# Hot-swap fan module for a 1U network switch

**Who needs it and why**
- Data-centre technicians replace worn fans while the switch keeps running.
- We need a plug-in 40 mm fan module with its own handle. It draws warm air from the switch and blows it out at the handle end.

**Volume and cost**
- 100,000 a year.
- Factory cost up to 8 USD, with tooling recovered in the first year.

**Use**
- Out and in with one hand, without tools, one way up only.
- Push-in force up to 40 N; release pinch up to 20 N.
- Once seated, it holds a 50 N tug on the handle.
- A green light shows at the handle end while the host reports the fan healthy.

**Cooling and power**
- Removes 60 W at a 15 K air temperature rise.
- 12 V, at most 1 A running. The host sets and reads the speed, and detects the module.
- A blocked rotor does no harm and restarts by itself.
- Runs continuously for five years.

**Fit**
- Steel bay, 41 mm square inside. The chassis team will pierce its walls and place parts on the host board to suit us.
- The host's connector may sit 0.4 mm off in any direction across the bay.
- Standard 40 mm fan face: 40 mm square, four holes on a 32 mm square.
- Everything stays within one rack unit, 44.45 mm high.
- Overall length up to 120 mm, of which up to 40 mm stands out of the panel. Mass up to 85 g.

**Environment and safety**
- Indoor intake air, 0 to 45 °C.
- Any plastic in housings and fan parts is rated UL 94 V-0.
- The module keeps the chassis shielded and earthed. No opening in the air path is wider than 6 mm.

**Our shop and suppliers**
- We make electronics hardware: plastics, sheet metal, die casting, machining, circuit assembly and packing.
- Suppliers offer motors, bearings, magnets, connectors, fasteners, springs, gaskets, extrusions, heat treatment, plating and printing.

**Design reasoning**

## What the bay and the heat ask for

Removing 60 W at 15 K takes 60 / (1.06 × 1005 × 15) = 0.0038 m³/s of air at 60 °C, about 8 CFM. The fan must push this through a crowded switch, so pressure matters more than free flow.

A tug of 50 N puts 25 N on each of two side catches. The air reaching the fan can be 45 + 15 = 60 °C.

## One fan in a straight stack

Two counter-rotating rotors in a 56 mm deep fan would give more pressure. The module is 104 mm long with a 28 mm fan, so the deeper one would make it 132 mm, past the limit. I take one 40 × 40 × 28 mm fan, with a motor rated at 12 V, 6 W and 16,000 rpm. The whole fan is rated at 20 CFM free and 280 Pa shut off.

From handle to plug, the stack is bezel, metal shield, spacer, fan and connector holder. Three screws from the rear pass through the fan's corner holes into the bezel. The fourth corner is left for the light.

A zinc bezel would be stronger and would shield, but zinc weighs over five times as much as PC-ABS for the same shape. The bezel is PC-ABS, and a thin stamping does the shielding.

## A latch that opens when pinched

Thumbscrews hold well but take many turns, so I use two side levers. If they pivoted near the panel, pinching their front ends would swing their rear ends outward and drive the catches deeper. So each lever pivots at the nose, 44.3 mm from the bezel's back and ahead of the fingers. Its root then moves inward.

Each lever pushes a spring leaf that carries a barb. The barb stands 0.86 mm into a slot in the bay's side wall. A lever swing of 4.8° moves the leaf's tongue 32.3 × sin 4.8° = 2.7 mm. The barb, lower on the leaf, follows by a little under half of that, about 1.2 mm, and comes free.

I estimate 2.7 N at the tongue at full travel. In the middle of the finger dish, the pinch is 2.7 × 32.3 / 12 = 7 N.

## One stamping for guard, earth and springs

Separate coil springs, a gasket and a grille would each add a part and an assembly step. The cost aim decides against them. A single stamping of 0.15 mm half-hard 301 stainless carries all three functions:

- **Guard:** hexagonal cells 4.4 mm across flats, with 0.5 mm webs. Inside the pattern, (4.4 / 4.9)² = 81% is open.
- **Earth:** ten fingers reach 21.25 mm from the axis, so a 41 mm bay presses each in by about 0.75 mm.
- **Latch:** two leaves, 13.2 mm wide, with the barbs raised as hoods.

A progressive die makes it at this volume. The strip lies at 45° in the die, so that no bend runs along the grain.

The leaf's bending stress at full pinch is 2.7 × 12 / (13.2 × 0.15² / 6) = 650 MPa. This is the design's most delicate point, and I return to it in the check.

The spacer is needed because the fan's bore has a radius of 18.85 mm, while the leaves start 17 mm from the axis. Against the bare fan, the sheet at their roots would hang over air. Two flats in the spacer's bore back it.

## The fan and its motor

Five years of continuous running calls for ball bearings rather than a sleeve. Two bought 3 × 7 × 3 mm bearings sit in a turned brass tube. A spring of about 2 N pushes the rotor one way and an E-clip holds it, so both bearings are preloaded.

Frame and impeller are glass-filled PBT, which stays stiff in warm air. The frame is moulded round the brass tube, the impeller round the steel rotor cup and the shaft. This removes press fits and their scatter. Blade tips run 0.44 to 0.61 mm from the drafted bore. The five blades each turn through 61° of their 72° share, so they do not overlap and the mould can open along the axis.

If the rotor is blocked, the 8 ohm winding could take 12² / 8 = 18 W. The driver board must therefore cut the current once the rotor has stood still for 0.5 s, and retry after 5 s. Its circuit isn't in the model yet. The winding would then take 18 × 0.5 / 5.5 = 1.6 W on average.

## Plugging in blind

A rib under the connector holder runs in a slot in the bay's floor. Any other way up, it strikes the bay's mouth. Two tapered blades reach the host 7 mm before the plug and centre the rear end. The bought six-way connector then floats at least 0.47 mm each way in its opening. Its earth contact is set back least and its presence contact most, so earth makes first and presence last.

An LED in the bezel would need its own wiring through the whole stack. Instead the LED sits on the host board, and a pipe of clear V-0 polycarbonate brings its light through the free corner hole to a domed tip.

## Moulds that the price allows

All the structural plastic parts are injection moulded. One lever shape serves both sides, turned by 180°, and windows open its undercuts, so its mould needs no slides. The bezel needs two slides for its side windows and pivot pockets. The spacer and the connector holder come from plain two-plate moulds.

Bearings, magnet, wound stator, connector, clip and screws are bought.

## Order of assembly

1. Fit the bearings in the moulded frame. Solder the stator and the leads to the board and glue the stator on the tube.
2. Glue the magnet in the rotor and balance it. Add the spring, insert the shaft, push on the clip sideways and close the opening with a label.
3. Hook each lever into the bezel, then slide the shield's tongues into the levers.
4. Press the leads into the frame's tunnel, pass them through the holder, plug them into the connector and snap it in.
5. Stack spacer, fan and holder on their pegs and drive the three screws.
6. Push in the light pipe and stick on the side labels.

## Check against the brief

- **Cost, 8 USD:** not costed. Parts, assembly and first-year tooling must be added up before release. The one-piece shield, the single lever mould and the bought motor parts serve it.
- **One hand, no tools, one way up:** the floor rib sets the way up. Release is to be tested: the barbs clear the wall by about 0.3 mm, and only if the fingers keep the module centred. The bay lets it shift by 0.5 mm, so the spacer must get side ribs that keep the shift under 0.3 mm.
- **Push-in, 40 N:** to be tested. I estimate 21 N for the fingers, before latch and plug.
- **Pinch, 20 N:** about 7 N in mid-dish. Missed on the last 6 mm of the lever tips, which lie too close to the pivot. Pulling while pinching raises the force. Before release, the levers must be reshaped so that the fingers can't press there. The pivots and hooks sit in the same 6 mm, so their places have to be worked out with the new shape.
- **Tug, 50 N:** to be tested. With an even share and no help from the lever, each leaf sees 25 × 0.93 / 0.05 = 465 MPa at its fold.
- **Strip grade:** half-hard 301 stainless; its hoods are still open. Soft 304 would take a set at 650 MPa, and half-hard 304 may split at the hoods, whose cut edge stretches 17%. Half-hard 301, with about 760 MPa yield, should bear the bending. Thin strip is guaranteed only about 15% elongation, so its hoods may split too. Their flanks must be flattened from 45° to 35°, which cuts the stretch to 13%. The first hoods must be inspected.
- **Light:** provided by the pipe; brightness to be tested.
- **60 W at 15 K:** to be tested in the switch. The 8 CFM needed is two fifths of free flow.
- **1 A running:** met by rating, 6 / 12 = 0.5 A. A stalled start can briefly draw 12 / 8 = 1.5 A.
- **Host control and presence:** the connector has contacts for them; to be tested.
- **Blocked rotor:** to be tested. The cut-out's timing must be confirmed before boards are ordered.
- **Five years, 0 to 45 °C:** to be tested. The bearing grease has to last 43,800 h in air of up to 60 °C; its life must be worked out with the supplier.
- **Connector offset, 0.4 mm:** to be tested. The plug floats 0.47 mm at the tightest place, which leaves only 0.07 mm for the guides' play in the host. The tolerances here must be worked out, and the opening widened if they need more.
- **Fan face and 41 mm bay:** met, with a 40 mm body, four holes on a 32 mm square and sprung fingers.
- **Height, 44.45 mm:** met, 43.1 mm from floor rib to free top fingers.
- **Length, 120 mm, and projection, 40 mm:** met, 104 and 33 mm.
- **Mass, 85 g:** met, 73 g.
- **V-0:** specified for the moulded housings, frame and impeller; the grades must hold it at their thinnest walls, such as 0.8 mm at the frame's inlet. The nylon in the bought stator and connector is ordered to V-0; the magnet's binder, the board and the labels must be too. The small light pipe is of a clear V-0 polycarbonate, and its brightness must be tested in that grade.
- **Openings, 6 mm:** met, 5.1 mm across a cell's corners.
- **Shielding and earth:** to be tested in the chassis.

The model still has the levers in their old shape. It also lacks the spacer's ribs, the flatter hoods and the driver board's circuit.

design.py (build123d, millimetres) builds the pieces and their assembly, and ends with product, the parts list, where each made piece names the folder of its shop programs. Its other words: bodies: what moves as one, the first standing still; joins: how the copies of a body hold; joints: a tree, each at 0 in the pose drawn; stops: copies that meet at the end of a range; followers: pushed along until they touch; cables: drawn only; order: each copy with the way it comes from, and how far; show: about six seconds of the product at work; stands: false if it is held, hung or bolted down; mounted: what a wall, door or bench holds; pushed: stays until it is moved on; part_of: the larger machine; limbs: a latch, tab or flap that bends as part of its piece; yearly: how many are made in a year; spec: the ratings, loads, sizes and flows of such a product; turn: leaves its place by turning; tools: tool points with their payload. Part 1 of 2:

FILE: design.py
"""Hot-swap 40 mm fan module for a 1U switch."""
from math import cos, hypot, radians, sin, tan

from build123d import *


# Fan frame (standard face: fan 40). The fan's pieces have z from its outlet to its inlet, and y down.
FAN, FAN_DEPTH, FAN_CORNER = 40, 28, 3.5
HOLE_PITCH, HOLE = 32, 3.5
FLANGE, BARREL_R, CORNER_RIB = 4, 20.8, 6.2
FLARE_DEPTH, FLARE_RISE = 3, 1.5
INLET, INLET_R = 38.4, 19.5
BORE_R, DRAFT = 18.85, 0.6
BASE_D, BASE_H, BASE_WALL, BASE_FLOOR = 24, 8, 1.3, 1.6
TUBE_BOSS_D, TUBE_BOSS_H = 15.6, 5
CLIP_ROOM_D, TUBE_Z = 13, 2.2  # recess in which the E-clip goes on from the side
STRUTS, STRUT_L, STRUT_W, STRUT_H = 4, 8.2, 1.4, 6
LEAD_ANGLE, LEAD_D, DUCT, DUCT_WALL, DUCT_START = 57, 0.9, 2.4, 1, 7.5  # way of the leads
TUNNEL_AT, TUNNEL_H, TUNNEL_R, TUNNEL_SLIT = (12, 18.05), 1.9, 0.6, 0.8  # the leads are pressed in through the slit
DOWEL_AT, DOWEL_D, DOWEL_L, DOWEL_HOLE = (17.4, 12.6), 1.8, 2, 1.9  # pegs that line up bezel, shield, spacer, fan and holder

# Motor, with two bearings 683
BEARING_BORE, RACE_D, BEARING_D, BEARING_W, BEARING_Z = 3, 4.3, 7, 3, (TUBE_Z, 15.5)
TUBE_TOP, TUBE_D, TUBE_FOOT_D, TUBE_BORE, SEAT_D, TUBE_CHAMFER = 19, 8.5, 9.4, 6.2, 7.02, 0.2
TUBE_GROOVE_D, TUBE_GROOVE_Z, TUBE_GROOVE_W = 8.6, 3, 1.1
SHAFT_D, SHAFT_Z, SHAFT_L, SHAFT_CHAMFER = 2.99, 0.5, 25, 0.3
CLIP_GROOVE_D, CLIP_D, CLIP_T, CLIP_GROOVE_W = 1.9, 4.5, 0.5, 0.55  # E-clip DIN 6799 1.9
ANCHOR_D, ANCHOR_Z, ANCHOR_W = 2.4, 23.2, 1.1
SPRING_D, SPRING_WIRE, SPRING_L, SPRING_FREE = 4.2, 0.35, 3, 5
CUP_D, CUP_T, CUP_R, CUP_Z, CUP_TOP = 21.6, 0.61, 2, 9, 25.4
MAGNET_D, MAGNET_BORE, MAGNET_Z, MAGNET_L = 20.35, 17.7, 9.6, 14  # it seats and centres in the cup's corner radius
STATOR_D, STATOR_BORE, STACK_Z, STACK_L, POLES = 17, 8.55, 11, 8, 4
YOKE_D, TOOTH_W, SHOE_T, SLOT_W = 10.4, 3, 0.9, 1.8
SHOE_FLAT, SHOE_FLAT_ANGLE = 0.3, -35  # widens the gap at one tip of each shoe, so that the rotor rests off its dead point
COIL_R, COIL_SIZE = 6.2, (2, 6, 11)
PIN_D, PIN_HOLE, PIN_L, PIN_ANGLES = 0.6, 0.8, 4.5, (14, -14)
BOARD_D, BOARD_BORE, BOARD_T, BOARD_Z = 20.6, 8.7, 0.8, 6.2
PAD_R, PAD_STEP, PAD_HOLE = 8.3, 16, 0.7

# Impeller
HUB_D, HUB_TOP, HUB_R, HUB_BOSS_D = 24, 27.4, 3.2, 8.4
END_PLAY, SPRING_ROOM_D = 0.3, 4.6  # pushed in, the hub's boss lands on the bearing tube
PUTTY_POCKETS, PUTTY_R, PUTTY_D, PUTTY_DEPTH = 10, 6.9, 3.2, 1.1  # for balancing; each takes 0.12 g mm
BLADES, TIP_R, BLADE_T = 5, 18.5, 1.5
BLADE_ROWS = [(CUP_Z, 0), (13, 11), (17, 25), (21, 42), (25, 61)]  # height, turn: steep at the outlet, flat at the inlet

# Spacer
SPACER_L, SPACER_R, SPACER_STEP, SPACER_BORE = 5, 4.5, 0.15, 37.2  # its rear half is flush with the fan
CORING_DEPTH = 5  # pockets in the bezel's corners; two take the spacer's pegs
LAND_SLOT_X, LAND_SLOT_W, LAND_SLOT_L = 17.6, 1.6, 21  # coring behind the two flats of the bore

# Shield. It, the bezel and the levers have z from the bezel's back toward the nose, and y up.
# Fingers and barbs suit a bay 41 square, the maker's own
SHEET, BEND_R, FOLD = 0.15, 0.3, 20
CELL_PITCH, CELL_WEB, GRILLE_R = 4.9, 0.5, 18.5
GRILLE_W, LEAF_ROOT = 31, 17  # beyond the grille's width, spacer and bezel clamp the leaves' roots
FINGER_L, FINGER_FLARE, TIP_L, TIP_DIP, FINGER_R = 8, 8.5, 1.9, 4, 2
TOP_FINGER_W, TOP_FINGER_PITCH = 11.7, 12.95
SIDE_FINGER_W, SIDE_FINGER_Y = 10.6, 12.7
RELIEF, SLIT_R = 1, 0.3
LEAF_W, LEAF_L, LEAF_FLARE = 13.2, 8.4, 2
LEAF_FREE = 2  # the leaf is bent so much further out than it sits, and keeps its lever on the stop
TONGUE_W, TONGUE_X, TONGUE_END, TONGUE_R = 8, 18.2, 14, 1
BARB_AT, BARB_L, BARB_W, BARB_H = 6.7, 2.5, 5, 1.05  # a hood, cut open in front; the louvre tool gives it flat flanks

# Bezel
COLLAR, COLLAR_R, COLLAR_DRAFT, COLLAR_L, FACE_R = 38.8, 3, 1.5, 13, 68
MOUTH, MOUTH_R, RIM_R = 35.4, 1.5, 0.5
BELL = [(18.5, 0), (18.8, 9.5), (25, 9.8)]  # control points of the outlet's flare: radius, height
LEG_X, LEG_ANGLE, LEG_T, LEG_H, CROTCH_R = 15.1, 18.5, 1.9, 10, 2
CHANNEL_H, CHANNEL_RADII, CHANNEL_WALL, BLOCK_RADII = 13.8, (0.3, 1.6), 1.7, (0.6, 3.5)
LIP_X, LIP_Z, LIP_T, LIP_L = 18.2, 10.4, 0.85, 2  # lips in the channels stop the levers' ears outward
NOSE_W, NOSE_END, NOSE_KNEE, HANDLE_R = 10.6, 45.9, 34.5, 0.6
WINDOWS = [(31, 35.5, 5, 0), (39.6, 43.8, 4.4, 0.4)]  # in the leg and in the nose: from, to, height, middle
PIVOT_X, PIVOT_Z = 4.9, 44.3  # ahead of the whole finger dish
PIPE_RING_D, PIPE_RING_Z = 4.8, 10.4
PILOT, PIPE_SEAT_D, PIPE_SEAT_Z = 2.45, 3.1, 6.5

# Lever
LEVER_FACE = [(20.2, 9.8), (20.1, 16.6), (10.6, 36), (9.7, 45.5)]
LEVER_T, LEVER_H, LEVER_KNEE_R, LEVER_TIP_R, LEVER_EDGE_R = 3.7, 12.2, 10, 2, 1.5
DISH_H, DISH_FROM, DISH_TO, DISH_DEPTH, DISH_CORNER, DISH_R = 8.6, 20.5, 44, 1.2, 3, 1.1
SLOT_Z, SLOT_L, SLOT_H = 12, 3, 8.6
JAWS, BRIDGE_X, BRIDGE_H, HEEL_CHAMFER = (17.8, TONGUE_X + SHEET / 2), 16, 10, 1.3
JAW_RELIEFS = (20, 30)  # inner, outer: the bent tongue bears on the outer jaw's edge alone, right to the stop
KNUCKLE_D, KNUCKLE_H, ROOT_X, PLAY = 1.2, 7.2, 7, 0.2
EAR_Z, EAR_T, EAR_SPAN = 10.8, 0.9, 13.7
HOOK_Y, HOOK_T, HOOK_Z, HOOK_W, HOOK_TIP, HOOK_BARB, HOOK_LAND = -1.7, 1.2, 41.4, 2.6, 1.8, 0.7, 0.4
CORE_WINDOW_H = 1.6
LEVER_SWING, LEAF_SWING = 4.8, 15

# Light pipe
PIPE_D, PIPE_TIP, PIPE_TIP_R, PIPE_HEEL_D, PIPE_BEND_R, PIPE_RUN = 3, 17.2, 1.4, 4.4, 16, 4
RIB_D, RIB_W, RIB_L = 3.35, 0.5, 2  # crush ribs
PIPE_TAPER_L, PIPE_FOOT, PEG_D, PEG_L, PEG_Y, EYE_D = 8, 13, 2, 8, 10, 5.5

# Connector holder; the connector is the maker's own choice, 6 ways at 2
HOLDER_H, HOLDER_L, HOLDER_WALL, HOLDER_FOOT, HEAD_ROOM = 8.4, 7, 1.5, 3, 6
BOX_W, BOX_L, RAMP_Y, RAMP_RISE = 26, 10, 17, 3.8  # the floor keeps the leads from the blades, and slopes to let the air by
GUIDE_X, GUIDE, GUIDE_TIP, GUIDE_L, GUIDE_TAPER = 11.4, (6, 3), (2.6, 0.6), 15, 4  # they meet the host before light pipe and plug
KEY_X, KEY_W, KEY_H = -6.5, 2, 1.8  # runs in a slot of the bay's floor; any other way up it strikes the bay's mouth
WAYS, WAY_PITCH, PLUG_W, PLUG_H, PLUG_L, PLUG_TAIL, FLOAT = 6, 2, 16.4, 4, 8, 3, 0.5
PLUG_FLANGE, PLUG_EAR, PLUG_ARM, PLUG_CHAMFER = 1.2, 1.3, 0.8, 0.8
SETBACKS = (1.5, 2.5, 0.5, 1.5, 1.5, 1.5)  # of the contacts: earth makes first, presence last
SCREW_D, SCREW_HEAD_D, SCREW_HEAD_H, LONG_SCREW, SHORT_SCREW = 2.9, 5.5, 2.4, 45, 40

# Labels, blank
LABEL_T, LABEL_W, LABEL_L, LABEL_R, HUB_LABEL_D = 0.1, 6.4, 31.5, 0.6, 20

BIG = 100
CORNER = HOLE_PITCH / 2
SPRING_Z = BEARING_Z[1] + BEARING_W
PLUG_Y = FAN / 2 - HOLDER_H / 2
POCKET_X = (PLUG_W + PLUG_EAR) / 2 + FLOAT


def polar(r, angle):
    return r * cos(radians(angle)), r * sin(radians(angle))


def slope(angle):
    return tan(radians(angle))


PIN_PLACES = [polar(COIL_R, a) for a in PIN_ANGLES]
PAD_PLACES = [polar(PAD_R, LEAD_ANGLE + PAD_STEP * (k - 1.5)) for k in range(4)]
CORINGS = [(i * x, j * y) for x, y in (DOWEL_AT, DOWEL_AT[::-1]) for i in (-1, 1) for j in (-1, 1)]
DOWELS = [(i * DOWEL_AT[0], DOWEL_AT[1]) for i in (-1, 1)]
FOOT = (Align.CENTER, Align.CENTER, Align.MIN)


def make_ring(outside, bore, length):
    with BuildPart() as ring:
        with BuildSketch():
            Circle(outside / 2)
            Circle(bore / 2, mode=Mode.SUBTRACT)
        extrude(amount=length)
    return ring.part


def make_bearing():
    with BuildPart() as inner:
        add(make_ring(RACE_D, BEARING_BORE, BEARING_W))
        with Locations((0, 0, BEARING_W / 3)):
            add(make_ring(RACE_D, RACE_D - 0.6, BEARING_W / 3), mode=Mode.SUBTRACT)
    with BuildPart() as outer:
        add(make_ring(BEARING_D, TUBE_BORE - 0.2, BEARING_W))
        with Locations((0, 0, 0.3)):
            add(make_ring(BEARING_D, RACE_D + 0.1, BEARING_W - 0.6))
        with Locations((0, 0, BEARING_W / 3 + 0.02)):
            add(make_ring(BEARING_D, RACE_D - 0.55, BEARING_W / 3 - 0.04))
    return inner.part, outer.part


def make_bearing_tube():
    r, foot, seat, bore = TUBE_D / 2, TUBE_FOOT_D / 2, SEAT_D / 2, TUBE_BORE / 2
    shoulder = BEARING_Z[0] + BEARING_W
    with BuildPart() as tube:
        with BuildSketch(Plane.XZ) as section:
            Polygon((seat, TUBE_Z), (foot, TUBE_Z), (foot, BOARD_Z), (r, BOARD_Z), (r, TUBE_TOP), (seat, TUBE_TOP),
                    (seat, BEARING_Z[1]), (bore, BEARING_Z[1]), (bore, shoulder), (seat, shoulder), align=None)
            levels = section.vertices().group_by(Axis.Y)
            chamfer(levels[0] + levels[-1], TUBE_CHAMFER)
            with Locations((TUBE_GROOVE_D / 2, TUBE_GROOVE_Z)):
                Rectangle(1, TUBE_GROOVE_W, align=Align.MIN, mode=Mode.SUBTRACT)
        revolve(axis=Axis.Z)
    return tube.part


def lead_duct():
    """The groove that takes the leads from the board along one strut to the frame's edge."""
    with BuildPart() as duct:
        with Locations(Rot(Z=LEAD_ANGLE) * Pos(DUCT_START, 0)):
            Box(FAN / 2, DUCT, DUCT, align=(Align.MIN, Align.CENTER, Align.MIN))
    return duct.part


def lead_tunnel():
    """The way of the leads along the frame's underside."""
    with BuildPart() as tunnel:
        for way in 1, -1:
            with BuildSketch(Plane.XY.offset(FAN_DEPTH / 2)):
                with Locations(TUNNEL_AT):
                    RectangleRounded(DUCT, TUNNEL_H, TUNNEL_R)
            extrude(amount=way * FAN_DEPTH / 2, taper=-DRAFT)
    return tunnel.part


def dowel_holes():
    """In both faces of the frame."""
    with BuildPart() as holes:
        for z, way in (0, 1), (FAN_DEPTH, -1):
            with BuildSketch(Plane.XY.offset(z)):
                with Locations(DOWELS):
                    Circle(DOWEL_HOLE / 2)
            extrude(amount=way * (DOWEL_L + 2 * PLAY))
    return holes.part


def make_fan_frame():
    with BuildPart() as frame:
        with BuildSketch():
            RectangleRounded(FAN, FAN, FAN_CORNER)
        extrude(amount=FAN_DEPTH)
        with BuildPart(mode=Mode.SUBTRACT):  # recesses between the barrel and the corner ribs
            with BuildSketch(Plane.XZ):
                Polygon((BARREL_R + FLARE_RISE, FLANGE), (FAN, FLANGE), (FAN, FAN_DEPTH - FLANGE), (BARREL_R + FLARE_RISE, FAN_DEPTH - FLANGE),
                        (BARREL_R, FAN_DEPTH - FLANGE - FLARE_DEPTH), (BARREL_R, FLANGE + FLARE_DEPTH), align=None)
            revolve(axis=Axis.Z)
            with PolarLocations(0, 2, 45, 180):
                Box(BIG, CORNER_RIB, BIG, mode=Mode.SUBTRACT)
            with Locations(TUNNEL_AT):  # the wall round the leads
                Box(2 * DUCT, 2 * DUCT, BIG, mode=Mode.SUBTRACT)
            with Locations((CORNER, FAN / 2)):
                Box(2 * DUCT, 2 * (FAN / 2 - CORNER), BIG, mode=Mode.SUBTRACT)
        with BuildSketch():
            Circle(BORE_R)
        extrude(amount=FAN_DEPTH, taper=-DRAFT, mode=Mode.SUBTRACT)
        with BuildPart(mode=Mode.SUBTRACT):  # the inlet flares into the corners
            with Locations((0, 0, FAN_DEPTH - FLARE_DEPTH)):
                Cone(BORE_R, INLET_R, FLARE_DEPTH, align=FOOT)
            Box(INLET, INLET, BIG, mode=Mode.INTERSECT)
        for count, width, height in (STRUTS, STRUT_W, STRUT_H), (1, DUCT + 2 * DUCT_WALL, DUCT + DUCT_WALL):
            with BuildSketch():  # struts; the wide one carries the leads
                with PolarLocations((BASE_D / 2 + BORE_R) / 2, count, LEAD_ANGLE):
                    Rectangle(STRUT_L, width)
            extrude(amount=height, taper=DRAFT)
        with BuildSketch():  # motor base
            Circle(BASE_D / 2)
        extrude(amount=BASE_H, taper=DRAFT)
        with BuildSketch(Plane.XY.offset(BASE_FLOOR)):
            Circle(BASE_D / 2 - BASE_WALL)
        extrude(amount=BASE_H, taper=-DRAFT, mode=Mode.SUBTRACT)
        with BuildSketch():
            Circle(TUBE_BOSS_D / 2)
        extrude(amount=TUBE_BOSS_H, taper=DRAFT)
        Cylinder(TUBE_GROOVE_D / 2, TUBE_BOSS_H, align=FOOT, mode=Mode.SUBTRACT)
        Cylinder(TUBE_FOOT_D / 2, TUBE_GROOVE_Z, align=FOOT, mode=Mode.SUBTRACT)
        with BuildSketch():
            Circle(CLIP_ROOM_D / 2)
        extrude(amount=TUBE_Z, taper=DRAFT, mode=Mode.SUBTRACT)
        add(make_bearing_tube(), mode=Mode.SUBTRACT)
        add([lead_duct(), lead_tunnel(), dowel_holes()], mode=Mode.SUBTRACT)
        with Locations((TUNNEL_AT[0], FAN / 2)):
            Box(TUNNEL_SLIT, DUCT, BIG, mode=Mode.SUBTRACT)
        for way in 1, -1:
            with BuildSketch(Plane.XY.offset(FAN_DEPTH / 2)):
                with GridLocations(HOLE_PITCH, HOLE_PITCH, 2, 2):
                    Circle(HOLE / 2)
            extrude(amount=way * FAN_DEPTH / 2, taper=-DRAFT, mode=Mode.SUBTRACT)
    return frame.part


def make_shaft():
    with BuildPart() as shaft:
        with Locations((0, 0, SHAFT_Z)):
            Cylinder(SHAFT_D / 2, SHAFT_L, align=FOOT)
        chamfer(shaft.edges().filter_by(GeomType.CIRCLE), SHAFT_CHAMFER)
        for d, z, width in (CLIP_GROOVE_D, BEARING_Z[0] - CLIP_GROOVE_W, CLIP_GROOVE_W), (ANCHOR_D, ANCHOR_Z, ANCHOR_W):
            with Locations((0, 0, z)):
                add(make_ring(BEARING_D, d, width), mode=Mode.SUBTRACT)
    return shaft.part


def dome(d, bottom, top, r):
    """A cylinder whose top edge is rounded."""
    with BuildPart() as body:
        with Locations((0, 0, bottom)):
            Cylinder(d / 2, top - bottom, align=FOOT)
        fillet(body.edges().sort_by(Axis.Z)[-1], r)
    return body.part


def make_rotor_cup():
    with BuildPart() as cup:
        add(dome(CUP_D, CUP_Z, CUP_TOP, CUP_R))
        add(dome(CUP_D - 2 * CUP_T, CUP_Z, CUP_TOP - CUP_T, CUP_R - CUP_T), mode=Mode.SUBTRACT)
        Hole(HUB_BOSS_D / 2)
    return cup.part


def blade_shadow():
    """The room under one blade, as seen from the inlet."""
    reach, last = TIP_R + 5, BLADE_ROWS[-1][1]
    with BuildPart() as shadow:
        for z, turn in BLADE_ROWS:
            with BuildSketch(Plane.XY.offset(z)):
                back = last + 5 + (BLADE_ROWS[-1][0] - z) / 8
                Polygon(polar(CUP_D / 2, turn), polar(reach, turn), polar(reach, back), polar(CUP_D / 2, back), align=None)
        loft()
    return shadow.part


def make_impeller():
    shadow, shoulder = blade_shadow(), HUB_TOP - HUB_R
    with BuildPart() as blade:
        for z, turn in BLADE_ROWS:
            with BuildSketch(Plane.XY.offset(z).rotated((0, 0, turn))):
                with Locations((CUP_D / 2, 0)):
                    Rectangle(TIP_R - CUP_D / 2 + 1, BLADE_T, align=(Align.MIN, Align.CENTER))
        loft()
        Cylinder(TIP_R, BIG, mode=Mode.INTERSECT)
    with BuildPart() as impeller:
        for taper in -DRAFT, DRAFT:  # the hub has its draft one way between the blades, the other way under them
            with BuildSketch(Plane.XY.offset(shoulder)):
                Circle(HUB_D / 2)
            extrude(amount=CUP_Z - shoulder, taper=taper)
            if taper < 0:
                with PolarLocations(0, BLADES):
                    add(shadow, mode=Mode.SUBTRACT)
        add(split(dome(HUB_D, CUP_Z, HUB_TOP, HUB_R), Plane.XY.offset(shoulder), mode=Mode.PRIVATE))
        with PolarLocations(0, BLADES):
            add(blade.part)
        add(dome(CUP_D, CUP_Z, CUP_TOP, CUP_R), mode=Mode.SUBTRACT)
        with Locations((0, 0, CUP_TOP - CUP_T)):
            Cylinder(HUB_BOSS_D / 2, CUP_T, align=FOOT)
        with BuildSketch(Plane.XY.offset(CUP_TOP - CUP_T)):
            Circle(HUB_BOSS_D / 2)
        extrude(amount=TUBE_TOP + END_PLAY - CUP_TOP + CUP_T, taper=DRAFT)
        Cylinder(SPRING_ROOM_D / 2, SPRING_Z + SPRING_L, align=FOOT, mode=Mode.SUBTRACT)
        with Locations((0, 0, HUB_TOP)), PolarLocations(PUTTY_R, PUTTY_POCKETS):
            Hole(PUTTY_D / 2, PUTTY_DEPTH)
        add(make_shaft(), mode=Mode.SUBTRACT)
    return impeller.part


def make_stator():
    with BuildPart() as stator:
        with BuildSketch(Plane.XY.offset(STACK_Z)):
            Circle(STATOR_D / 2)
            Circle(STATOR_D / 2 - SHOE_T, mode=Mode.SUBTRACT)
            with PolarLocations(STATOR_D / 2, POLES, 180 / POLES):
                Rectangle(4 * SHOE_T, SLOT_W, mode=Mode.SUBTRACT)
            with PolarLocations(STATOR_D / 2, POLES, SHOE_FLAT_ANGLE):
                Rectangle(2 * SHOE_FLAT, SLOT_W + TOOTH_W, mode=Mode.SUBTRACT)
            with PolarLocations(0, POLES):
                Rectangle(STATOR_D - SHOE_T, TOOTH_W)
        extrude(amount=STACK_L)
        with Locations((0, 0, BOARD_Z + BOARD_T)):  # under the stack, this is the nylon insulator's foot
            Cylinder(YOKE_D / 2, STACK_Z + STACK_L - BOARD_Z - BOARD_T, align=FOOT)
        with BuildSketch(Plane.YZ.offset(COIL_R), mode=Mode.PRIVATE) as turns:
            with Locations((0, STACK_Z + STACK_L / 2)):
                RectangleRounded(*COIL_SIZE[1:], TOOTH_W / 2)
        coil = extrude(turns.sketch, COIL_SIZE[0] / 2, both=True, mode=Mode.PRIVATE)
        with PolarLocations(0, POLES):
            add(coil)
        with Locations([(x, y, BOARD_Z - BOARD_T) for x, y in PIN_PLACES]):
            Cylinder(PIN_D / 2, PIN_L, align=FOOT)
        Hole(STATOR_BORE / 2)
    return stator.part


def make_driver_board():
    with BuildPart() as board:
        add(make_ring(BOARD_D, BOARD_BORE, BOARD_T))
        with Locations(PIN_PLACES):
            Hole(PIN_HOLE / 2)
        with Locations(PAD_PLACES):
            Hole(PAD_HOLE / 2)
    return board.part


def make_clip():
    with BuildPart() as clip:
        add(make_ring(CLIP_D, CLIP_GROOVE_D, CLIP_T))
        Box(CLIP_D, 0.85 * CLIP_GROOVE_D, BIG, align=(Align.MIN, Align.CENTER, Align.CENTER), mode=Mode.SUBTRACT)
    return clip.part


def peg(length):
    with BuildPart() as pin:
        Cylinder(DOWEL_D / 2, length)
        chamfer(pin.edges().filter_by(GeomType.CIRCLE), PLAY)
    return pin.part

def make_spacer():
    pegs = [(x, -y) for x, y in DOWELS]
    with BuildSketch() as bore:
        Circle(SPACER_BORE / 2)
        Rectangle(GRILLE_W, FAN, mode=Mode.INTERSECT)
    with BuildPart() as spacer:
        for way, size in (1, FAN - 2 * SPACER_STEP), (-1, FAN):
            with BuildSketch():
                RectangleRounded(size, size, SPACER_R)
                add(bore.sketch, mode=Mode.SUBTRACT)
                with PolarLocations(LAND_SLOT_X, 2):
                    SlotOverall(LAND_SLOT_L, LAND_SLOT_W, rotation=90, mode=Mode.SUBTRACT)
                with GridLocations(HOLE_PITCH, HOLE_PITCH, 2, 2):
                    Circle(HOLE / 2, mode=Mode.SUBTRACT)
                with Locations([place for place in CORINGS if place not in pegs]):
                    Circle(DOWEL_HOLE / 2, mode=Mode.SUBTRACT)
            extrude(amount=way * SPACER_L / 2, taper=DRAFT)
        with Locations(pegs):
            add(peg(SPACER_L + 2 * DOWEL_L))
    return spacer.part


def folded(*legs):
    """The middle line of a tab of the shield: out to the fold, then legs of (length, outward lean)."""
    points = [Vector(FOLD - RELIEF, -SHEET / 2), Vector(FOLD, -SHEET / 2)]
    for length, lean in legs:
        points.append(points[-1] + Vector(polar(length, 90 - lean)))
    return points


FINGER_LINE = folded((FINGER_L, FINGER_FLARE), (TIP_L, -TIP_DIP))
JOGGLE = folded((LEAF_L, LEAF_FLARE))[-1]
LEAF_LINE = folded((LEAF_L, LEAF_FLARE), (JOGGLE.X - TONGUE_X, -90), (TONGUE_END - JOGGLE.Y, 0))


def tab(line, width, tip_r):
    """A bent strip along that line, with a rounded tip."""
    with BuildPart() as strip:
        with BuildSketch(Plane.XZ):
            with BuildLine():
                FilletPolyline(line, radius=BEND_R + SHEET / 2)
            trace(line_width=SHEET)
        extrude(amount=width / 2, both=True)
        fillet(strip.edges().filter_by(lambda e: e.length < 1.1 * SHEET).group_by(Axis.Z)[-1], tip_r)
    return strip.part


def hood():
    """The barb's shape over a face; its cut end is at y = 0."""
    with BuildPart() as barb:
        with BuildSketch(Plane.XZ):
            Trapezoid(BARB_W, BARB_H, 45, align=(Align.CENTER, Align.MIN))
        extrude(amount=BARB_L)
        split(bisect_by=Plane((0, 0, BARB_H), z_dir=(0, BARB_H, -BARB_L)))
        Box(BARB_W, BARB_L, SHEET, align=(Align.CENTER, Align.MAX, Align.MAX))
    return barb.part


def latch_leaf():
    wide, narrow, barb = tab(LEAF_LINE, LEAF_W, TONGUE_R), tab(LEAF_LINE, TONGUE_W, TONGUE_R), hood()
    cut = folded((BARB_AT, LEAF_FLARE))[-1]
    middle = Plane((cut.X, 0, cut.Y), x_dir=(0, 1, 0), z_dir=(1, 0, -slope(LEAF_FLARE)))
    with BuildPart() as leaf:
        add(wide)
        with Locations(((TONGUE_X + JOGGLE.X) / 2, 0, LEAF_L / 2)):
            Box(LEAF_L, LEAF_W, TONGUE_END, align=(Align.MAX, Align.CENTER, Align.MIN), mode=Mode.SUBTRACT)
        add(narrow)
        add(middle.offset(SHEET / 2) * barb)
        add(middle.offset(-SHEET / 2) * barb, mode=Mode.SUBTRACT)
    return leaf.part


ROW = CELL_PITCH * sin(radians(60))
LATTICE = [(i * CELL_PITCH / 2, j * ROW) for i in range(-7, 8) for j in range(-4, 5) if (i + j) % 2]
CELLS = [centre for centre in LATTICE if hypot(*centre) < GRILLE_R + CELL_WEB / 2 and abs(centre[0]) < GRILLE_W / 2]
SLIT_W = SIDE_FINGER_Y - (SIDE_FINGER_W + LEAF_W) / 2


def honeycomb(centres):
    with BuildSketch() as cells:
        with Locations(centres):
            RegularPolygon((CELL_PITCH - CELL_WEB) / 2, 6, major_radius=False, rotation=30)
        Circle(GRILLE_R, mode=Mode.INTERSECT)
        Rectangle(GRILLE_W, FAN, mode=Mode.INTERSECT)
    return cells.sketch


def make_shield():
    top_finger, side_finger = tab(FINGER_LINE, TOP_FINGER_W, FINGER_R), tab(FINGER_LINE, SIDE_FINGER_W, FINGER_R)
    cells, leaf = honeycomb(CELLS), latch_leaf()
    with BuildPart() as shield:
        with BuildSketch():
            Rectangle(2 * (FOLD - RELIEF), 2 * (FOLD - RELIEF))
            add(cells, mode=Mode.SUBTRACT)
            with GridLocations(2 * FOLD, LEAF_W + SLIT_W, 2, 2):  # slits that lengthen the leaves
                RectangleRounded(2 * (FOLD - LEAF_ROOT), SLIT_W, SLIT_R, mode=Mode.SUBTRACT)
            with GridLocations(HOLE_PITCH, HOLE_PITCH, 2, 2):
                Circle(HOLE / 2, mode=Mode.SUBTRACT)
            with GridLocations(2 * DOWEL_AT[0], 2 * DOWEL_AT[1], 2, 2):
                Circle(DOWEL_HOLE / 2, mode=Mode.SUBTRACT)
        extrude(amount=-SHEET)
        with PolarLocations(0, 2, 90), GridLocations(0, TOP_FINGER_PITCH, 1, 3):
            add(top_finger)
        with PolarLocations(0, 2), GridLocations(0, 2 * SIDE_FINGER_Y, 1, 2):
            add(side_finger)
        with PolarLocations(0, 2):
            add(leaf)
    return shield.part


def leg_x(z, out=0):
    """The inside face of a leg at height z, or a face that far outside it."""
    return LEG_X + out - z * slope(LEG_ANGLE)


def wedge(height, draft):
    """A slab of that height at the bezel's back, which thins toward the nose."""
    with BuildPart() as slab:
        with BuildSketch(Plane.YZ):
            Trapezoid(height, NOSE_END, 90 - draft, align=(Align.CENTER, Align.MIN))
        extrude(amount=FAN, both=True)
    return slab.part


def channel(out, height, radii, draft):
    """A bar that follows the right leg; its edges have one radius at the back and another in front."""
    with BuildPart() as bar:
        for z, r in zip((0, COLLAR_L + 1), radii):
            with BuildSketch(Plane.XY.offset(z)):
                with Locations((leg_x(z, out), 0)):
                    RectangleRounded(FAN, height - 2 * z * slope(draft), r, align=(Align.MIN, Align.CENTER))
        loft(ruled=True)
    return bar.part


def channel_block():
    return channel(0, CHANNEL_H + 2 * CHANNEL_WALL, BLOCK_RADII, DRAFT)


def knuckle(play):
    """The round rib on which a lever rocks; with play, its pocket in the nose."""
    with BuildPart() as rib:
        with BuildSketch(Plane.XZ):
            with Locations((PIVOT_X, PIVOT_Z)):
                Circle((KNUCKLE_D + play) / 2)
                Rectangle(ROOT_X - PIVOT_X, KNUCKLE_D + play, align=(Align.MIN, Align.CENTER))
        extrude(amount=(KNUCKLE_H + play) / 2, both=True)
    return rib.part


def windows():
    """What the side cores take out of the right leg and the nose. The two windows of the nose meet in steps, behind which the levers hook."""
    pocket = knuckle(PLAY)
    with BuildPart() as cores:
        with BuildSketch(Plane.YZ):
            for start, end, height, middle in WINDOWS:
                with Locations((middle, (start + end) / 2)):
                    RectangleRounded(height, end - start, PLAY)
        extrude(amount=FAN, taper=-DRAFT)
        add(pocket)
    return cores.part


def bezel_pins():
    """The holes in the bezel's back: screw pilots, the way to the light pipe's seat, and pockets."""
    screws = [(CORNER, CORNER), (CORNER, -CORNER), (-CORNER, -CORNER)]
    with BuildPart() as pins:
        for places, d, depth in (screws, PILOT, BELL[-1][1]), ([(-CORNER, CORNER)], HOLE, PIPE_SEAT_Z), (CORINGS, DOWEL_HOLE, CORING_DEPTH):
            with BuildSketch():
                with Locations(places):
                    Circle(d / 2)
            extrude(amount=depth, taper=DRAFT)
    return pins.part


def make_bezel():
    block, groove = channel_block(), channel(LEG_T, CHANNEL_H, CHANNEL_RADII, -DRAFT)
    knee = (leg_x(NOSE_KNEE, LEG_T), NOSE_KNEE)
    with BuildPart(mode=Mode.PRIVATE) as handle:
        with BuildSketch(Plane.XZ) as plan:
            right = [(LEG_X, 0), (LEG_X + LEG_T, 0), knee, (NOSE_W / 2, NOSE_END)]
            Polygon(*right, *[(-x, z) for x, z in reversed(right)], (0, LEG_X / slope(LEG_ANGLE)), align=None)
            fillet(plan.vertices().sort_by_distance((0, NOSE_END, 0))[0], CROTCH_R)
            fillet(plan.vertices().filter_by_position(Axis.Y, NOSE_KNEE - 1, NOSE_KNEE + 1), LEVER_KNEE_R)
            fillet(plan.vertices().group_by(Axis.Y)[-1], 2 * HANDLE_R)
        extrude(amount=LEG_H, both=True)
        add(wedge(LEG_H, DRAFT), mode=Mode.INTERSECT)
        fillet(handle.edges().filter_by(lambda e: abs(e.center().Y) > 1 and e.center().Z > 1), HANDLE_R)
    with BuildPart() as bezel:
        with BuildSketch():
            RectangleRounded(COLLAR, COLLAR, COLLAR_R)
        extrude(amount=COLLAR_L + 1, taper=COLLAR_DRAFT)
        with Locations((0, 0, COLLAR_L - FACE_R)):
            Cylinder(FACE_R, BIG, rotation=(0, 90, 0), mode=Mode.INTERSECT)
        with BuildPart(mode=Mode.SUBTRACT):  # the outlet: round at the back, square at the rim
            with BuildSketch(Plane.XZ):
                with BuildLine():
                    Bezier(BELL)
                    Polyline(BELL[-1], (BELL[-1][0] + 1, NOSE_END), (0, NOSE_END), (0, 0), BELL[0])
                make_face()
            revolve(axis=Axis.Z)
            with BuildSketch():
                RectangleRounded(MOUTH, MOUTH, MOUTH_R)
            extrude(amount=COLLAR_L + 1, taper=-DRAFT, mode=Mode.INTERSECT)
            with PolarLocations(0, 2):
                add(block, mode=Mode.SUBTRACT)
        with PolarLocations(0, 2):
            add(groove, mode=Mode.SUBTRACT)
        fillet(bezel.faces().sort_by(Axis.Z)[-1].edges(), RIM_R)
        add(handle.part)
        with BuildSketch(Plane.XY.offset(PIPE_RING_Z)):  # ring round the light pipe's dome
            with Locations((-CORNER, CORNER)):
                Circle(PIPE_RING_D / 2)
        extrude(amount=-PIPE_RING_Z / 2, taper=-DRAFT)
        with Locations((0, 0, LIP_Z)), GridLocations(2 * LIP_X + LIP_T, LEVER_H + 2 * PLAY + CHANNEL_WALL, 2, 2):
            Box(LIP_T, CHANNEL_WALL, LIP_L, align=FOOT)
        with PolarLocations(0, 2):
            add(windows(), mode=Mode.SUBTRACT)
        add(bezel_pins(), mode=Mode.SUBTRACT)
        with Locations((-CORNER, CORNER)):
            Hole(PIPE_SEAT_D / 2)
    return bezel.part


def lever_band(inner, outer):
    """The lever's plan between two depths under its outer face."""
    with BuildSketch(Plane.XZ) as band:
        with BuildLine(mode=Mode.PRIVATE) as face:
            FilletPolyline(LEVER_FACE, radius=LEVER_KNEE_R)
        with BuildLine():
            sides = [add(Pos(-depth, 0) * face.wire()) for depth in (inner, outer)]
            for x, z in LEVER_FACE[0], LEVER_FACE[-1]:
                Line((x - inner, z), (x - outer, z))
        make_face()
    return band.sketch


def sleeve():
    """The slot from outside and the pocket from inside; where they meet, two jaws hold the leaf's tongue."""
    cuts = []
    for way, jaw, relief in zip((1, -1), JAWS, JAW_RELIEFS):
        with BuildPart() as cut:
            with BuildSketch(Plane.YZ.offset(jaw - way * SLOT_L / 2)):
                with Locations((0, SLOT_Z + way * SLOT_L / 2)):
                    Rectangle(SLOT_H, SLOT_L)
            extrude(amount=way * 2 * SLOT_L, taper=-DRAFT)
            split(bisect_by=Plane((jaw, 0, SLOT_Z), z_dir=(way, 0, way * slope(relief))))
        cuts.append(cut.part)
    return cuts


def core_window():
    """The window in the dish; the steel that comes through it forms the hook's square face."""
    with BuildPart() as window:
        with BuildSketch(Plane.YZ.offset(-PLAY / 2)):
            with Locations((HOOK_Y, HOOK_Z)):
                Rectangle(CORE_WINDOW_H, HOOK_W, align=(Align.MAX, Align.CENTER))
        extrude(amount=FAN / 2, taper=-DRAFT)
    return window.part


def make_lever():
    body, skin = lever_band(LEVER_T, 0), lever_band(DISH_DEPTH, -LEVER_T)
    with BuildPart(mode=Mode.PRIVATE) as dish:
        extrude(skin, LEVER_H, both=True)
        with BuildSketch(Plane.YZ):
            with Locations((0, (DISH_FROM + DISH_TO) / 2)):
                RectangleRounded(DISH_H, DISH_TO - DISH_FROM, DISH_CORNER)
        extrude(amount=FAN, mode=Mode.INTERSECT)
        floor = dish.faces().filter_by(lambda f: f.normal_at().X < -0.7)
        fillet([e for e in dish.edges() if sum(e in f.edges() for f in floor) == 1], DISH_R)
    with BuildPart() as hook:  # it springs up over the step in the nose, below the other lever's
        with BuildSketch(Plane.XY.offset(HOOK_Z)):
            barb, back = HOOK_Y - HOOK_BARB, HOOK_Y + HOOK_T
            Polygon((ROOT_X, HOOK_Y), (ROOT_X, back + PLAY / 2), (-HOOK_TIP, back - PLAY), (-HOOK_TIP, HOOK_Y + PLAY / 2),
                    (-PLAY / 2 - HOOK_LAND, barb), (-PLAY / 2, barb), (-PLAY / 2, HOOK_Y), align=None)
        extrude(amount=HOOK_W / 2, both=True)
        with BuildSketch(Plane.YZ.offset(ROOT_X)):
            with Locations((0, HOOK_Z)):
                Rectangle(LEVER_H, HOOK_W)
        extrude(amount=-FAN / 2, taper=DRAFT, mode=Mode.INTERSECT)
    with BuildPart() as lever:
        extrude(body, LEVER_H / 2, both=True)
        chamfer(lever.edges().filter_by(Axis.Y).group_by(Axis.Z)[0].sort_by(Axis.X)[0], HEEL_CHAMFER)
        fillet(lever.edges().filter_by(Axis.X).group_by(Axis.Z)[-1], LEVER_TIP_R)
        lengthwise = lever.edges().filter_by(lambda e: e.center().Z > SLOT_Z and abs(e.tangent_at().X) < 0.9 and not e.is_interior)
        fillet([e for e in lengthwise if abs(e.center().Y) > 1 or e.center().Z > NOSE_END - 1], LEVER_EDGE_R)
        add(dish.part, mode=Mode.SUBTRACT)
        with Locations((BRIDGE_X, 0, SLOT_Z)):
            Box(LEVER_T / 2, BRIDGE_H, SLOT_L, align=(Align.MIN, Align.CENTER, Align.MIN))
        with Locations((LIP_X, 0, EAR_Z)):  # the ears
            Box(EAR_T, EAR_SPAN, LIP_L, align=(Align.MAX, Align.CENTER, Align.MIN))
        add(sleeve(), mode=Mode.SUBTRACT)
        add([knuckle(0), hook.part])
        add(core_window(), mode=Mode.SUBTRACT)
    return lever.part


def make_light_pipe():
    """Its z is the fan's; it lies on the axis of the upper left hole."""
    heel = FAN_DEPTH + PIPE_RUN
    knee = heel + PIPE_BEND_R
    with BuildPart() as ribs:
        with Locations((0, 0, -SPACER_L - SHEET - PIPE_SEAT_Z - RIB_L)):
            Cylinder(RIB_D / 2, RIB_L, align=FOOT)
        chamfer(ribs.edges().sort_by(Axis.Z)[0], RIB_W / 2)
        with GridLocations(RIB_D + RIB_W, RIB_D + RIB_W, 2, 2):
            Box(RIB_D, RIB_D, BIG, mode=Mode.SUBTRACT)
    with BuildPart() as pipe:
        with BuildLine(Plane.YZ):
            bend = JernArc((0, heel), (0, 1), PIPE_BEND_R, -90)
            Line(bend @ 1, (CORNER + PIPE_FOOT, knee))
        with BuildSketch(Plane.XY.offset(heel)):
            Circle(PIPE_HEEL_D / 2)
        sweep()
        with Locations((0, 0, heel - PIPE_TAPER_L)):
            Cone(PIPE_D / 2, PIPE_HEEL_D / 2, PIPE_TAPER_L, align=FOOT)
        with Locations((0, 0, -PIPE_TIP)):
            Cylinder(PIPE_D / 2, PIPE_TIP + FAN_DEPTH, align=FOOT)
        fillet(pipe.edges().sort_by(Axis.Z)[0], PIPE_TIP_R)
        add(ribs.part)
        with Locations((0, CORNER + PEG_Y, knee - PEG_L)):  # peg that keeps the foot over the host's LED
            Cylinder(PEG_D / 2, PEG_L, align=FOOT)
    return pipe.part


def ramp(lift):
    """What lies on the fan's side of the holder's sloping floor, or of a face that much behind it."""
    with BuildPart() as slope_room:
        with BuildSketch(Plane.YZ):
            top = FAN / 2 - HOLDER_H
            Polygon((FAN, -1), (FAN, lift), (RAMP_Y, lift), (top, RAMP_RISE + lift), (top, -1), align=None)
        extrude(amount=FAN, both=True)
        with BuildSketch(Plane.XY.offset(-1)):
            Rectangle(BOX_W, BIG)
        extrude(amount=BOX_L, taper=DRAFT, mode=Mode.INTERSECT)
    return slope_room.part


def holder_cores():
    """From the fan's side: a pocket for each ear of the connector, and the way in for the leads, outside the blades' sweep."""
    top, bottom = PLUG_Y - PLUG_H / 4 - FLOAT, TUNNEL_AT[1] + TUNNEL_H / 2
    with BuildPart() as cores:
        with BuildSketch():
            with Locations((0, top - PLAY)), GridLocations(2 * POCKET_X, 0, 2, 1):
                Rectangle(TUNNEL_H, bottom - top + PLAY, align=(Align.CENTER, Align.MIN))
        extrude(amount=BOX_L - HOLDER_WALL, taper=DRAFT)
        with Locations((POCKET_X, TUNNEL_AT[1])):
            Box(TUNNEL_AT[0] + DUCT / 2 - POCKET_X, TUNNEL_H, DUCT, align=(Align.MIN, Align.CENTER, Align.MIN))
    return cores.part


def guide():
    with BuildPart() as blade:
        shrink = 2 * (GUIDE_L - GUIDE_TAPER) * slope(DRAFT)
        for z, size in (0, GUIDE), (GUIDE_L - GUIDE_TAPER, [side - shrink for side in GUIDE]), (GUIDE_L, GUIDE_TIP):
            with BuildSketch(Plane.XY.offset(z)):
                SlotOverall(*size, rotation=90)
        loft(ruled=True)
    return blade.part


def make_holder():
    """Its z starts at the fan's inlet face."""
    eye_l = PIPE_RUN + PIPE_BEND_R - PIPE_HEEL_D / 2  # the light pipe's foot lands on the eye
    with BuildPart() as lead_room:
        with BuildSketch():
            with Locations((0, PLUG_Y)):
                Rectangle(PLUG_W + 2 * FLOAT - PLAY, PLUG_H + 2 * FLOAT - PLAY)
        extrude(amount=BOX_L, taper=-DRAFT)
        add(ramp(HOLDER_WALL), mode=Mode.SUBTRACT)
    with BuildPart() as holder:
        with BuildSketch() as outline:
            with Locations((0, PLUG_Y)):
                Rectangle(FAN, HOLDER_H)
            fillet(outline.vertices().group_by(Axis.Y)[-1], FAN_CORNER)
            fillet(outline.vertices().group_by(Axis.Y)[0], 1)
        extrude(amount=HOLDER_L, taper=DRAFT)
        for x, y, size in (0, PLUG_Y, (BOX_W + PLAY, HOLDER_H)), (KEY_X, FAN / 2, (KEY_W, 2 * KEY_H)):
            with BuildSketch():
                with Locations((x, y)):
                    Rectangle(*size)
            extrude(amount=BOX_L, taper=DRAFT)
        chamfer(holder.faces().sort_by(Axis.Y)[-1].edges().sort_by(Axis.Z)[-1], PLUG_CHAMFER)
        with Locations((0, PLUG_Y, BOX_L)), GridLocations(2 * GUIDE_X, 0, 2, 1):
            add(guide())
        add([ramp(0), lead_room.part, holder_cores()], mode=Mode.SUBTRACT)
        with Locations((-CORNER, PEG_Y)):
            Box(EYE_D - 1, EYE_D / 2, HOLDER_FOOT, align=(Align.CENTER, Align.MIN, Align.MIN))
        with BuildSketch():  # eye for the light pipe's peg
            with Locations((-CORNER, PEG_Y)):
                Circle(EYE_D / 2)
        extrude(amount=eye_l, taper=DRAFT)
        with BuildSketch():
            with Locations((-CORNER, PEG_Y)):
                Circle(PEG_D / 2)
        extrude(amount=eye_l, taper=-DRAFT, mode=Mode.SUBTRACT)
        with BuildSketch(Plane.XY.offset(HOLDER_FOOT)):
            with Locations((-CORNER, CORNER), (CORNER, CORNER)):
                Circle(HEAD_ROOM / 2)
        extrude(amount=HOLDER_L, taper=-DRAFT, mode=Mode.SUBTRACT)
        with Locations((-CORNER, CORNER), (CORNER, CORNER)):
            Hole(HOLE / 2)
        with Locations(DOWELS):
            add(peg(2 * DOWEL_L))
    return holder.part


def make_connector():
    """Its flange bears on z = 0; two ears on sprung arms snap behind the holder's wall."""
    with BuildPart() as plug:
        with Locations((0, 0, -PLUG_TAIL)):
            Box(PLUG_W, PLUG_H, PLUG_TAIL + PLUG_L, align=FOOT)
        chamfer(plug.edges().group_by(Axis.Z)[-1], PLUG_CHAMFER)
        Box(PLUG_W + 2 * PLUG_FLANGE, PLUG_H + 2 * PLUG_FLANGE, PLUG_FLANGE, align=FOOT)
        with BuildSketch(Plane.XZ):
            catch = -HOLDER_WALL - PLAY / 2
            Polygon((-PLUG_W / 2, -PLUG_TAIL), (PLUG_W / 2, -PLUG_TAIL), (PLUG_W / 2 + PLUG_EAR, catch), (-PLUG_W / 2 - PLUG_EAR, catch), align=None)
        extrude(amount=PLUG_H / 4, both=True)
        with Locations((0, 0, -PLUG_TAIL)), GridLocations(PLUG_W - 2 * PLUG_ARM - PLUG_FLANGE, 0, 2, 1):  # slits behind the arms
            Box(PLUG_FLANGE, FAN, PLUG_TAIL + PLUG_L / 2, align=FOOT, mode=Mode.SUBTRACT)
        for way, setback in zip(GridLocations(WAY_PITCH, 0, WAYS, 1), SETBACKS):
            with Locations(way * Pos(Z=PLUG_L)):
                Box(1, 1, 2 * setback, mode=Mode.SUBTRACT)
                Box(0.5, 0.5, PLUG_L + PLUG_TAIL, mode=Mode.SUBTRACT)
    return plug.part


def make_screw(length):
    with BuildPart() as screw:
        add(dome(SCREW_HEAD_D, 0, SCREW_HEAD_H, 1.1))
        with BuildSketch(Plane.XZ):
            Polygon((0, 0), (0, -length), (0.3, -length), (SCREW_D / 2, 2.3 - length), (SCREW_D / 2, 0), align=None)
        revolve(axis=Axis.Z)
        with Locations((0, 0, SCREW_HEAD_H)), PolarLocations(0, 2, 0, 180):
            Box(3, 0.7, 3, mode=Mode.SUBTRACT)
    return screw.part


def make_label():
    with BuildPart() as label:
        with BuildSketch():
            RectangleRounded(LABEL_W, LABEL_L, LABEL_R)
        extrude(amount=LABEL_T)
    return label.part


def make_hub_label():
    with BuildPart() as label:
        Cylinder(HUB_LABEL_D / 2, LABEL_T, align=FOOT)
    return label.part


AXIS_Z = FAN / 2 + KEY_H  # the key is its lowest point
REAR = Location((0, 0, AXIS_Z), (-90, 0, 0))
FRONT = Location((0, -SPACER_L - SHEET, AXIS_Z), (90, 0, 0))
LABEL_Y = FAN_DEPTH - LABEL_L / 2
SIDES = [("right", 1, "Lever-1"), ("left", -1, "Lever-2")]


def front(x, y, z):
    return list((FRONT * Pos(x, y, z)).position)

def rear(x, y, z):
    return list((REAR * Pos(x, y, z)).position)


def contact(way):
    """Where a lead enters the connector: 1 is 12 V, 2 presence, 3 earth, 4 PWM, 5 tachometer, 6 air direction (open)."""
    return ["frame", rear((way - (WAYS + 1) / 2) * WAY_PITCH, PLUG_Y, FAN_DEPTH + BOX_L - PLUG_TAIL), [0, 1, 0]]


def lead(pad, way, colour):
    """From the board along the duct, back through the tunnel, over the holder's floor and into the connector."""
    across, layer = (pad // 2 - 0.5) * LEAD_D, (pad % 2 - 0.5) * LEAD_D
    (c, s), x, y = polar(1, LEAD_ANGLE), TUNNEL_AT[0] - across, TUNNEL_AT[1] - layer
    in_duct = [["frame", rear(r * c - across * s, r * s + across * c, DUCT / 2 + layer), [c, 0, -s]] for r in (BASE_D / 2 - BASE_WALL, BORE_R + 1)]
    in_tunnel = [["frame", rear(x, y, z), [0, 1, 0]] for z in (FLANGE, FAN_DEPTH)]
    in_holder = [["frame", rear(POCKET_X - across, y, FAN_DEPTH + DUCT), [0, 1, 0]],
                 ["frame", rear(PLUG_W / 2 - HOLDER_WALL, PLUG_Y - layer, FAN_DEPTH + BOX_L / 2 - LEAD_D + across), [-1, 0, 0]]]
    on_board = ["frame", rear(*PAD_PLACES[pad], BOARD_Z), [0, -1, 0]]
    return {"d": LEAD_D, "finish": f"{colour} plastic", "through": [on_board, *in_duct, *in_tunnel, *in_holder, contact(way)]}


if __name__ == "__main__":
    lever, label, long_screw = make_lever(), make_label(), make_screw(LONG_SCREW)
    inner_ring, outer_ring = make_bearing()
    assembly = Compound(children=[
        REAR * make_fan_frame(),  # Fan frame-1
        REAR * make_bearing_tube(),  # Bearing tube-1
        *[REAR * Pos(Z=z) * outer_ring for z in BEARING_Z],  # Bearing outer ring
        *[REAR * Pos(Z=z) * inner_ring for z in BEARING_Z],  # Bearing inner ring
        REAR * Pos(Z=BOARD_Z) * make_driver_board(),  # Driver board-1
        REAR * make_stator(),  # Stator-1
        REAR * make_shaft(),  # Shaft-1
        REAR * make_rotor_cup(),  # Rotor cup-1
        REAR * make_impeller(),  # Impeller-1
        REAR * Pos(Z=MAGNET_Z) * make_ring(MAGNET_D, MAGNET_BORE, MAGNET_L),  # Magnet-1
        REAR * Pos(Z=SPRING_Z) * make_ring(SPRING_D, SPRING_D - 2 * SPRING_WIRE, SPRING_L),  # Preload spring-1
        REAR * Pos(Z=BEARING_Z[0] - CLIP_T) * make_clip(),  # E-clip-1
        REAR * Pos(Z=-LABEL_T) * make_hub_label(),  # Hub label-1
        FRONT * Pos(Z=-SHEET - SPACER_L / 2) * make_spacer(),  # Spacer-1
        FRONT * make_shield(),  # Shield-1
        FRONT * make_bezel(),  # Bezel-1
        *[FRONT * Rot(Z=turn) * lever for turn in (0, 180)],  # Lever
        REAR * Pos(-CORNER, -CORNER) * make_light_pipe(),  # Light pipe-1
        REAR * Pos(Z=FAN_DEPTH) * make_holder(),  # Connector holder-1
        REAR * Pos(0, PLUG_Y, FAN_DEPTH + BOX_L) * make_connector(),  # Connector-1
        *[REAR * Pos(x, CORNER, FAN_DEPTH + HOLDER_FOOT) * long_screw for x in (-CORNER, CORNER)],  # Long screw
        REAR * Pos(CORNER, -CORNER, FAN_DEPTH) * make_screw(SHORT_SCREW),  # Short screw-1
        *[Location((0, LABEL_Y, AXIS_Z), (0, turn, 0)) * Pos(Z=FAN / 2) * label for turn in (0, 90)],  # Label
    ])

product = {
    "name": "Hot-swap switch fan module",
    "yearly": 100000,
    "pieces": {
        "Bezel": {"folder": "bezel", "material": "PC-ABS V0", "finish": "#2b303b plastic"},
        "Lever": {"folder": "lever", "material": "PC-ABS V0", "finish": "#2b4a5e plastic"},
        "Shield": {"folder": "shield", "material": "stainless steel 301", "finish": "stainless steel"},  # half-hard strip
        "Spacer": {"folder": "spacer", "material": "PC-ABS V0", "finish": "#2b303b plastic"},
        "Fan frame": {"folder": "fan_frame", "material": "PBT-GF30 V0", "finish": "#2c2e33 plastic"},
        "Impeller": {"folder": "impeller", "material": "PBT-GF30 V0", "finish": "#2c2e33 plastic"},
        "Bearing tube": {"folder": "bearing_tube", "material": "brass C360", "finish": "brass"},
        "Shaft": {"folder": "shaft", "material": "stainless steel 420", "finish": "stainless steel"},
        "Rotor cup": {"folder": "rotor_cup", "material": "steel DC01", "finish": "zinc steel"},
        "Preload spring": {"folder": "preload_spring", "material": "stainless steel 304", "finish": "stainless steel"},
        "Driver board": {"folder": "driver_board", "material": "FR4", "finish": "green plastic"},
        "Light pipe": {"folder": "light_pipe", "material": "PC V0", "finish": "clear"},
        "Connector holder": {"folder": "connector_holder", "material": "PC-ABS V0", "finish": "#2c2e33 plastic"},
        "Label": {"folder": "label", "material": "PET", "finish": "white plastic"},
        "Hub label": {"folder": "hub_label", "material": "PET", "finish": "white plastic"},
        # Speed, flow and pressure are those of the whole fan with this stator in it
        "Stator": {"bought": "fan motor, wound stator 17 x 8 with tapered gap and V0 nylon insulator, 8 ohm, 12 V 6 W, 16000 rpm, 20 CFM 280 Pa", "material": "steel", "finish": "copper", "grams": 9},
        "Magnet": {"bought": f"ring magnet {MAGNET_D} x {MAGNET_BORE} x {MAGNET_L}, bonded, 4 poles", "material": "ferrite", "finish": "black plastic", "grams": 4},
        "Bearing outer ring": {"bought": "BEARING 683"},
        "Bearing inner ring": {"bought": "BEARING 683"},
        "E-clip": {"bought": "DIN6799 1.9"},
        "Connector": {"bought": "blind-mate connector, 6 ways 2.0, 2 A, earth first, presence last, snap-in, float 0.5, V0 nylon", "material": "PA6", "finish": "black plastic", "grams": 1.5},
        "Long screw": {"bought": f"TAPPING {SCREW_D}x{LONG_SCREW}"},
        "Short screw": {"bought": f"TAPPING {SCREW_D}x{SHORT_SCREW}"},
    },
    "bodies": {
        "frame": ["Fan frame-1"],
        # The inner rings slide on the shaft; they and the spring turn with it by the preload's friction
        "rotor": ["Impeller-1", "Shaft-1", "Rotor cup-1", "Magnet-1", "Preload spring-1", "E-clip-1", "Bearing inner ring-1", "Bearing inner ring-2"],
        "right lever": ["Lever-1"],
        "left lever": ["Lever-2"],
    },
    "joins": [
        ["Fan frame-1", "Bearing tube-1", "overmould"],
        ["Bearing outer ring-1", "Bearing tube-1", "glue"],  # retaining compound; the preload holds each against its shoulder
        ["Bearing outer ring-2", "Bearing tube-1", "glue"],
        ["Stator-1", "Bearing tube-1", "glue"],
        ["Driver board-1", "Stator-1", "solder"],
        ["Impeller-1", "Shaft-1", "overmould"],
        ["Impeller-1", "Rotor cup-1", "overmould"],
        ["Magnet-1", "Rotor cup-1", "glue"],
        ["E-clip-1", "Shaft-1", "snap"],
        ["Connector-1", "Connector holder-1", "snap"],  # it still floats 0.5 each way in its opening
        ["Light pipe-1", "Bezel-1", "press"],  # by its crush ribs
        ["Lever-1", "Bezel-1", "snap"],
        ["Lever-2", "Bezel-1", "snap"],
        ["Hub label-1", "Fan frame-1", "glue"],
        *[[label, under, "glue"] for label in ("Label-1", "Label-2") for under in ("Fan frame-1", "Spacer-1")],
    ],
    "joints": [
        {"name": "spin", "type": "hinge", "on": "frame", "moves": "rotor", "at": [0, BEARING_Z[0], AXIS_Z], "axis": [0, 1, 0]},
        *[{"name": f"{side} pinch", "type": "hinge", "on": "frame", "moves": f"{side} lever", "at": front(way * PIVOT_X, 0, PIVOT_Z),
           "axis": [0, 0, way], "range": [0, LEVER_SWING]} for side, way, lever in SIDES],
    ],
    "limbs": [{"name": f"{side} leaf", "of": "Shield-1",
               "box": [[min(way * 17, way * 23), -CHANNEL_H / 2, SHEET], [max(way * 17, way * 23), CHANNEL_H / 2, TONGUE_END + 1]],
               "at": front(way * FOLD, 0, SHEET), "axis": [0, 0, -way], "range": [0, LEAF_SWING]} for side, way, lever in SIDES],
    "followers": [{"joint": f"{side} leaf", "between": [f"{side} leaf", lever], "pushed": True} for side, way, lever in SIDES],
    "stops": [{"joint": f"{side} pinch", "at": end, "between": [lever, "Bezel-1"]} for side, way, lever in SIDES for end in (0, LEVER_SWING)],
    "cables": [lead(0, 1, "red"), lead(1, 3, "black"), lead(2, 4, "yellow"), lead(3, 5, "blue"),
               {"d": LEAD_D, "finish": "black plastic", "through": [[*contact(2)[:2], [0, -1, 0]], contact(3)]}],
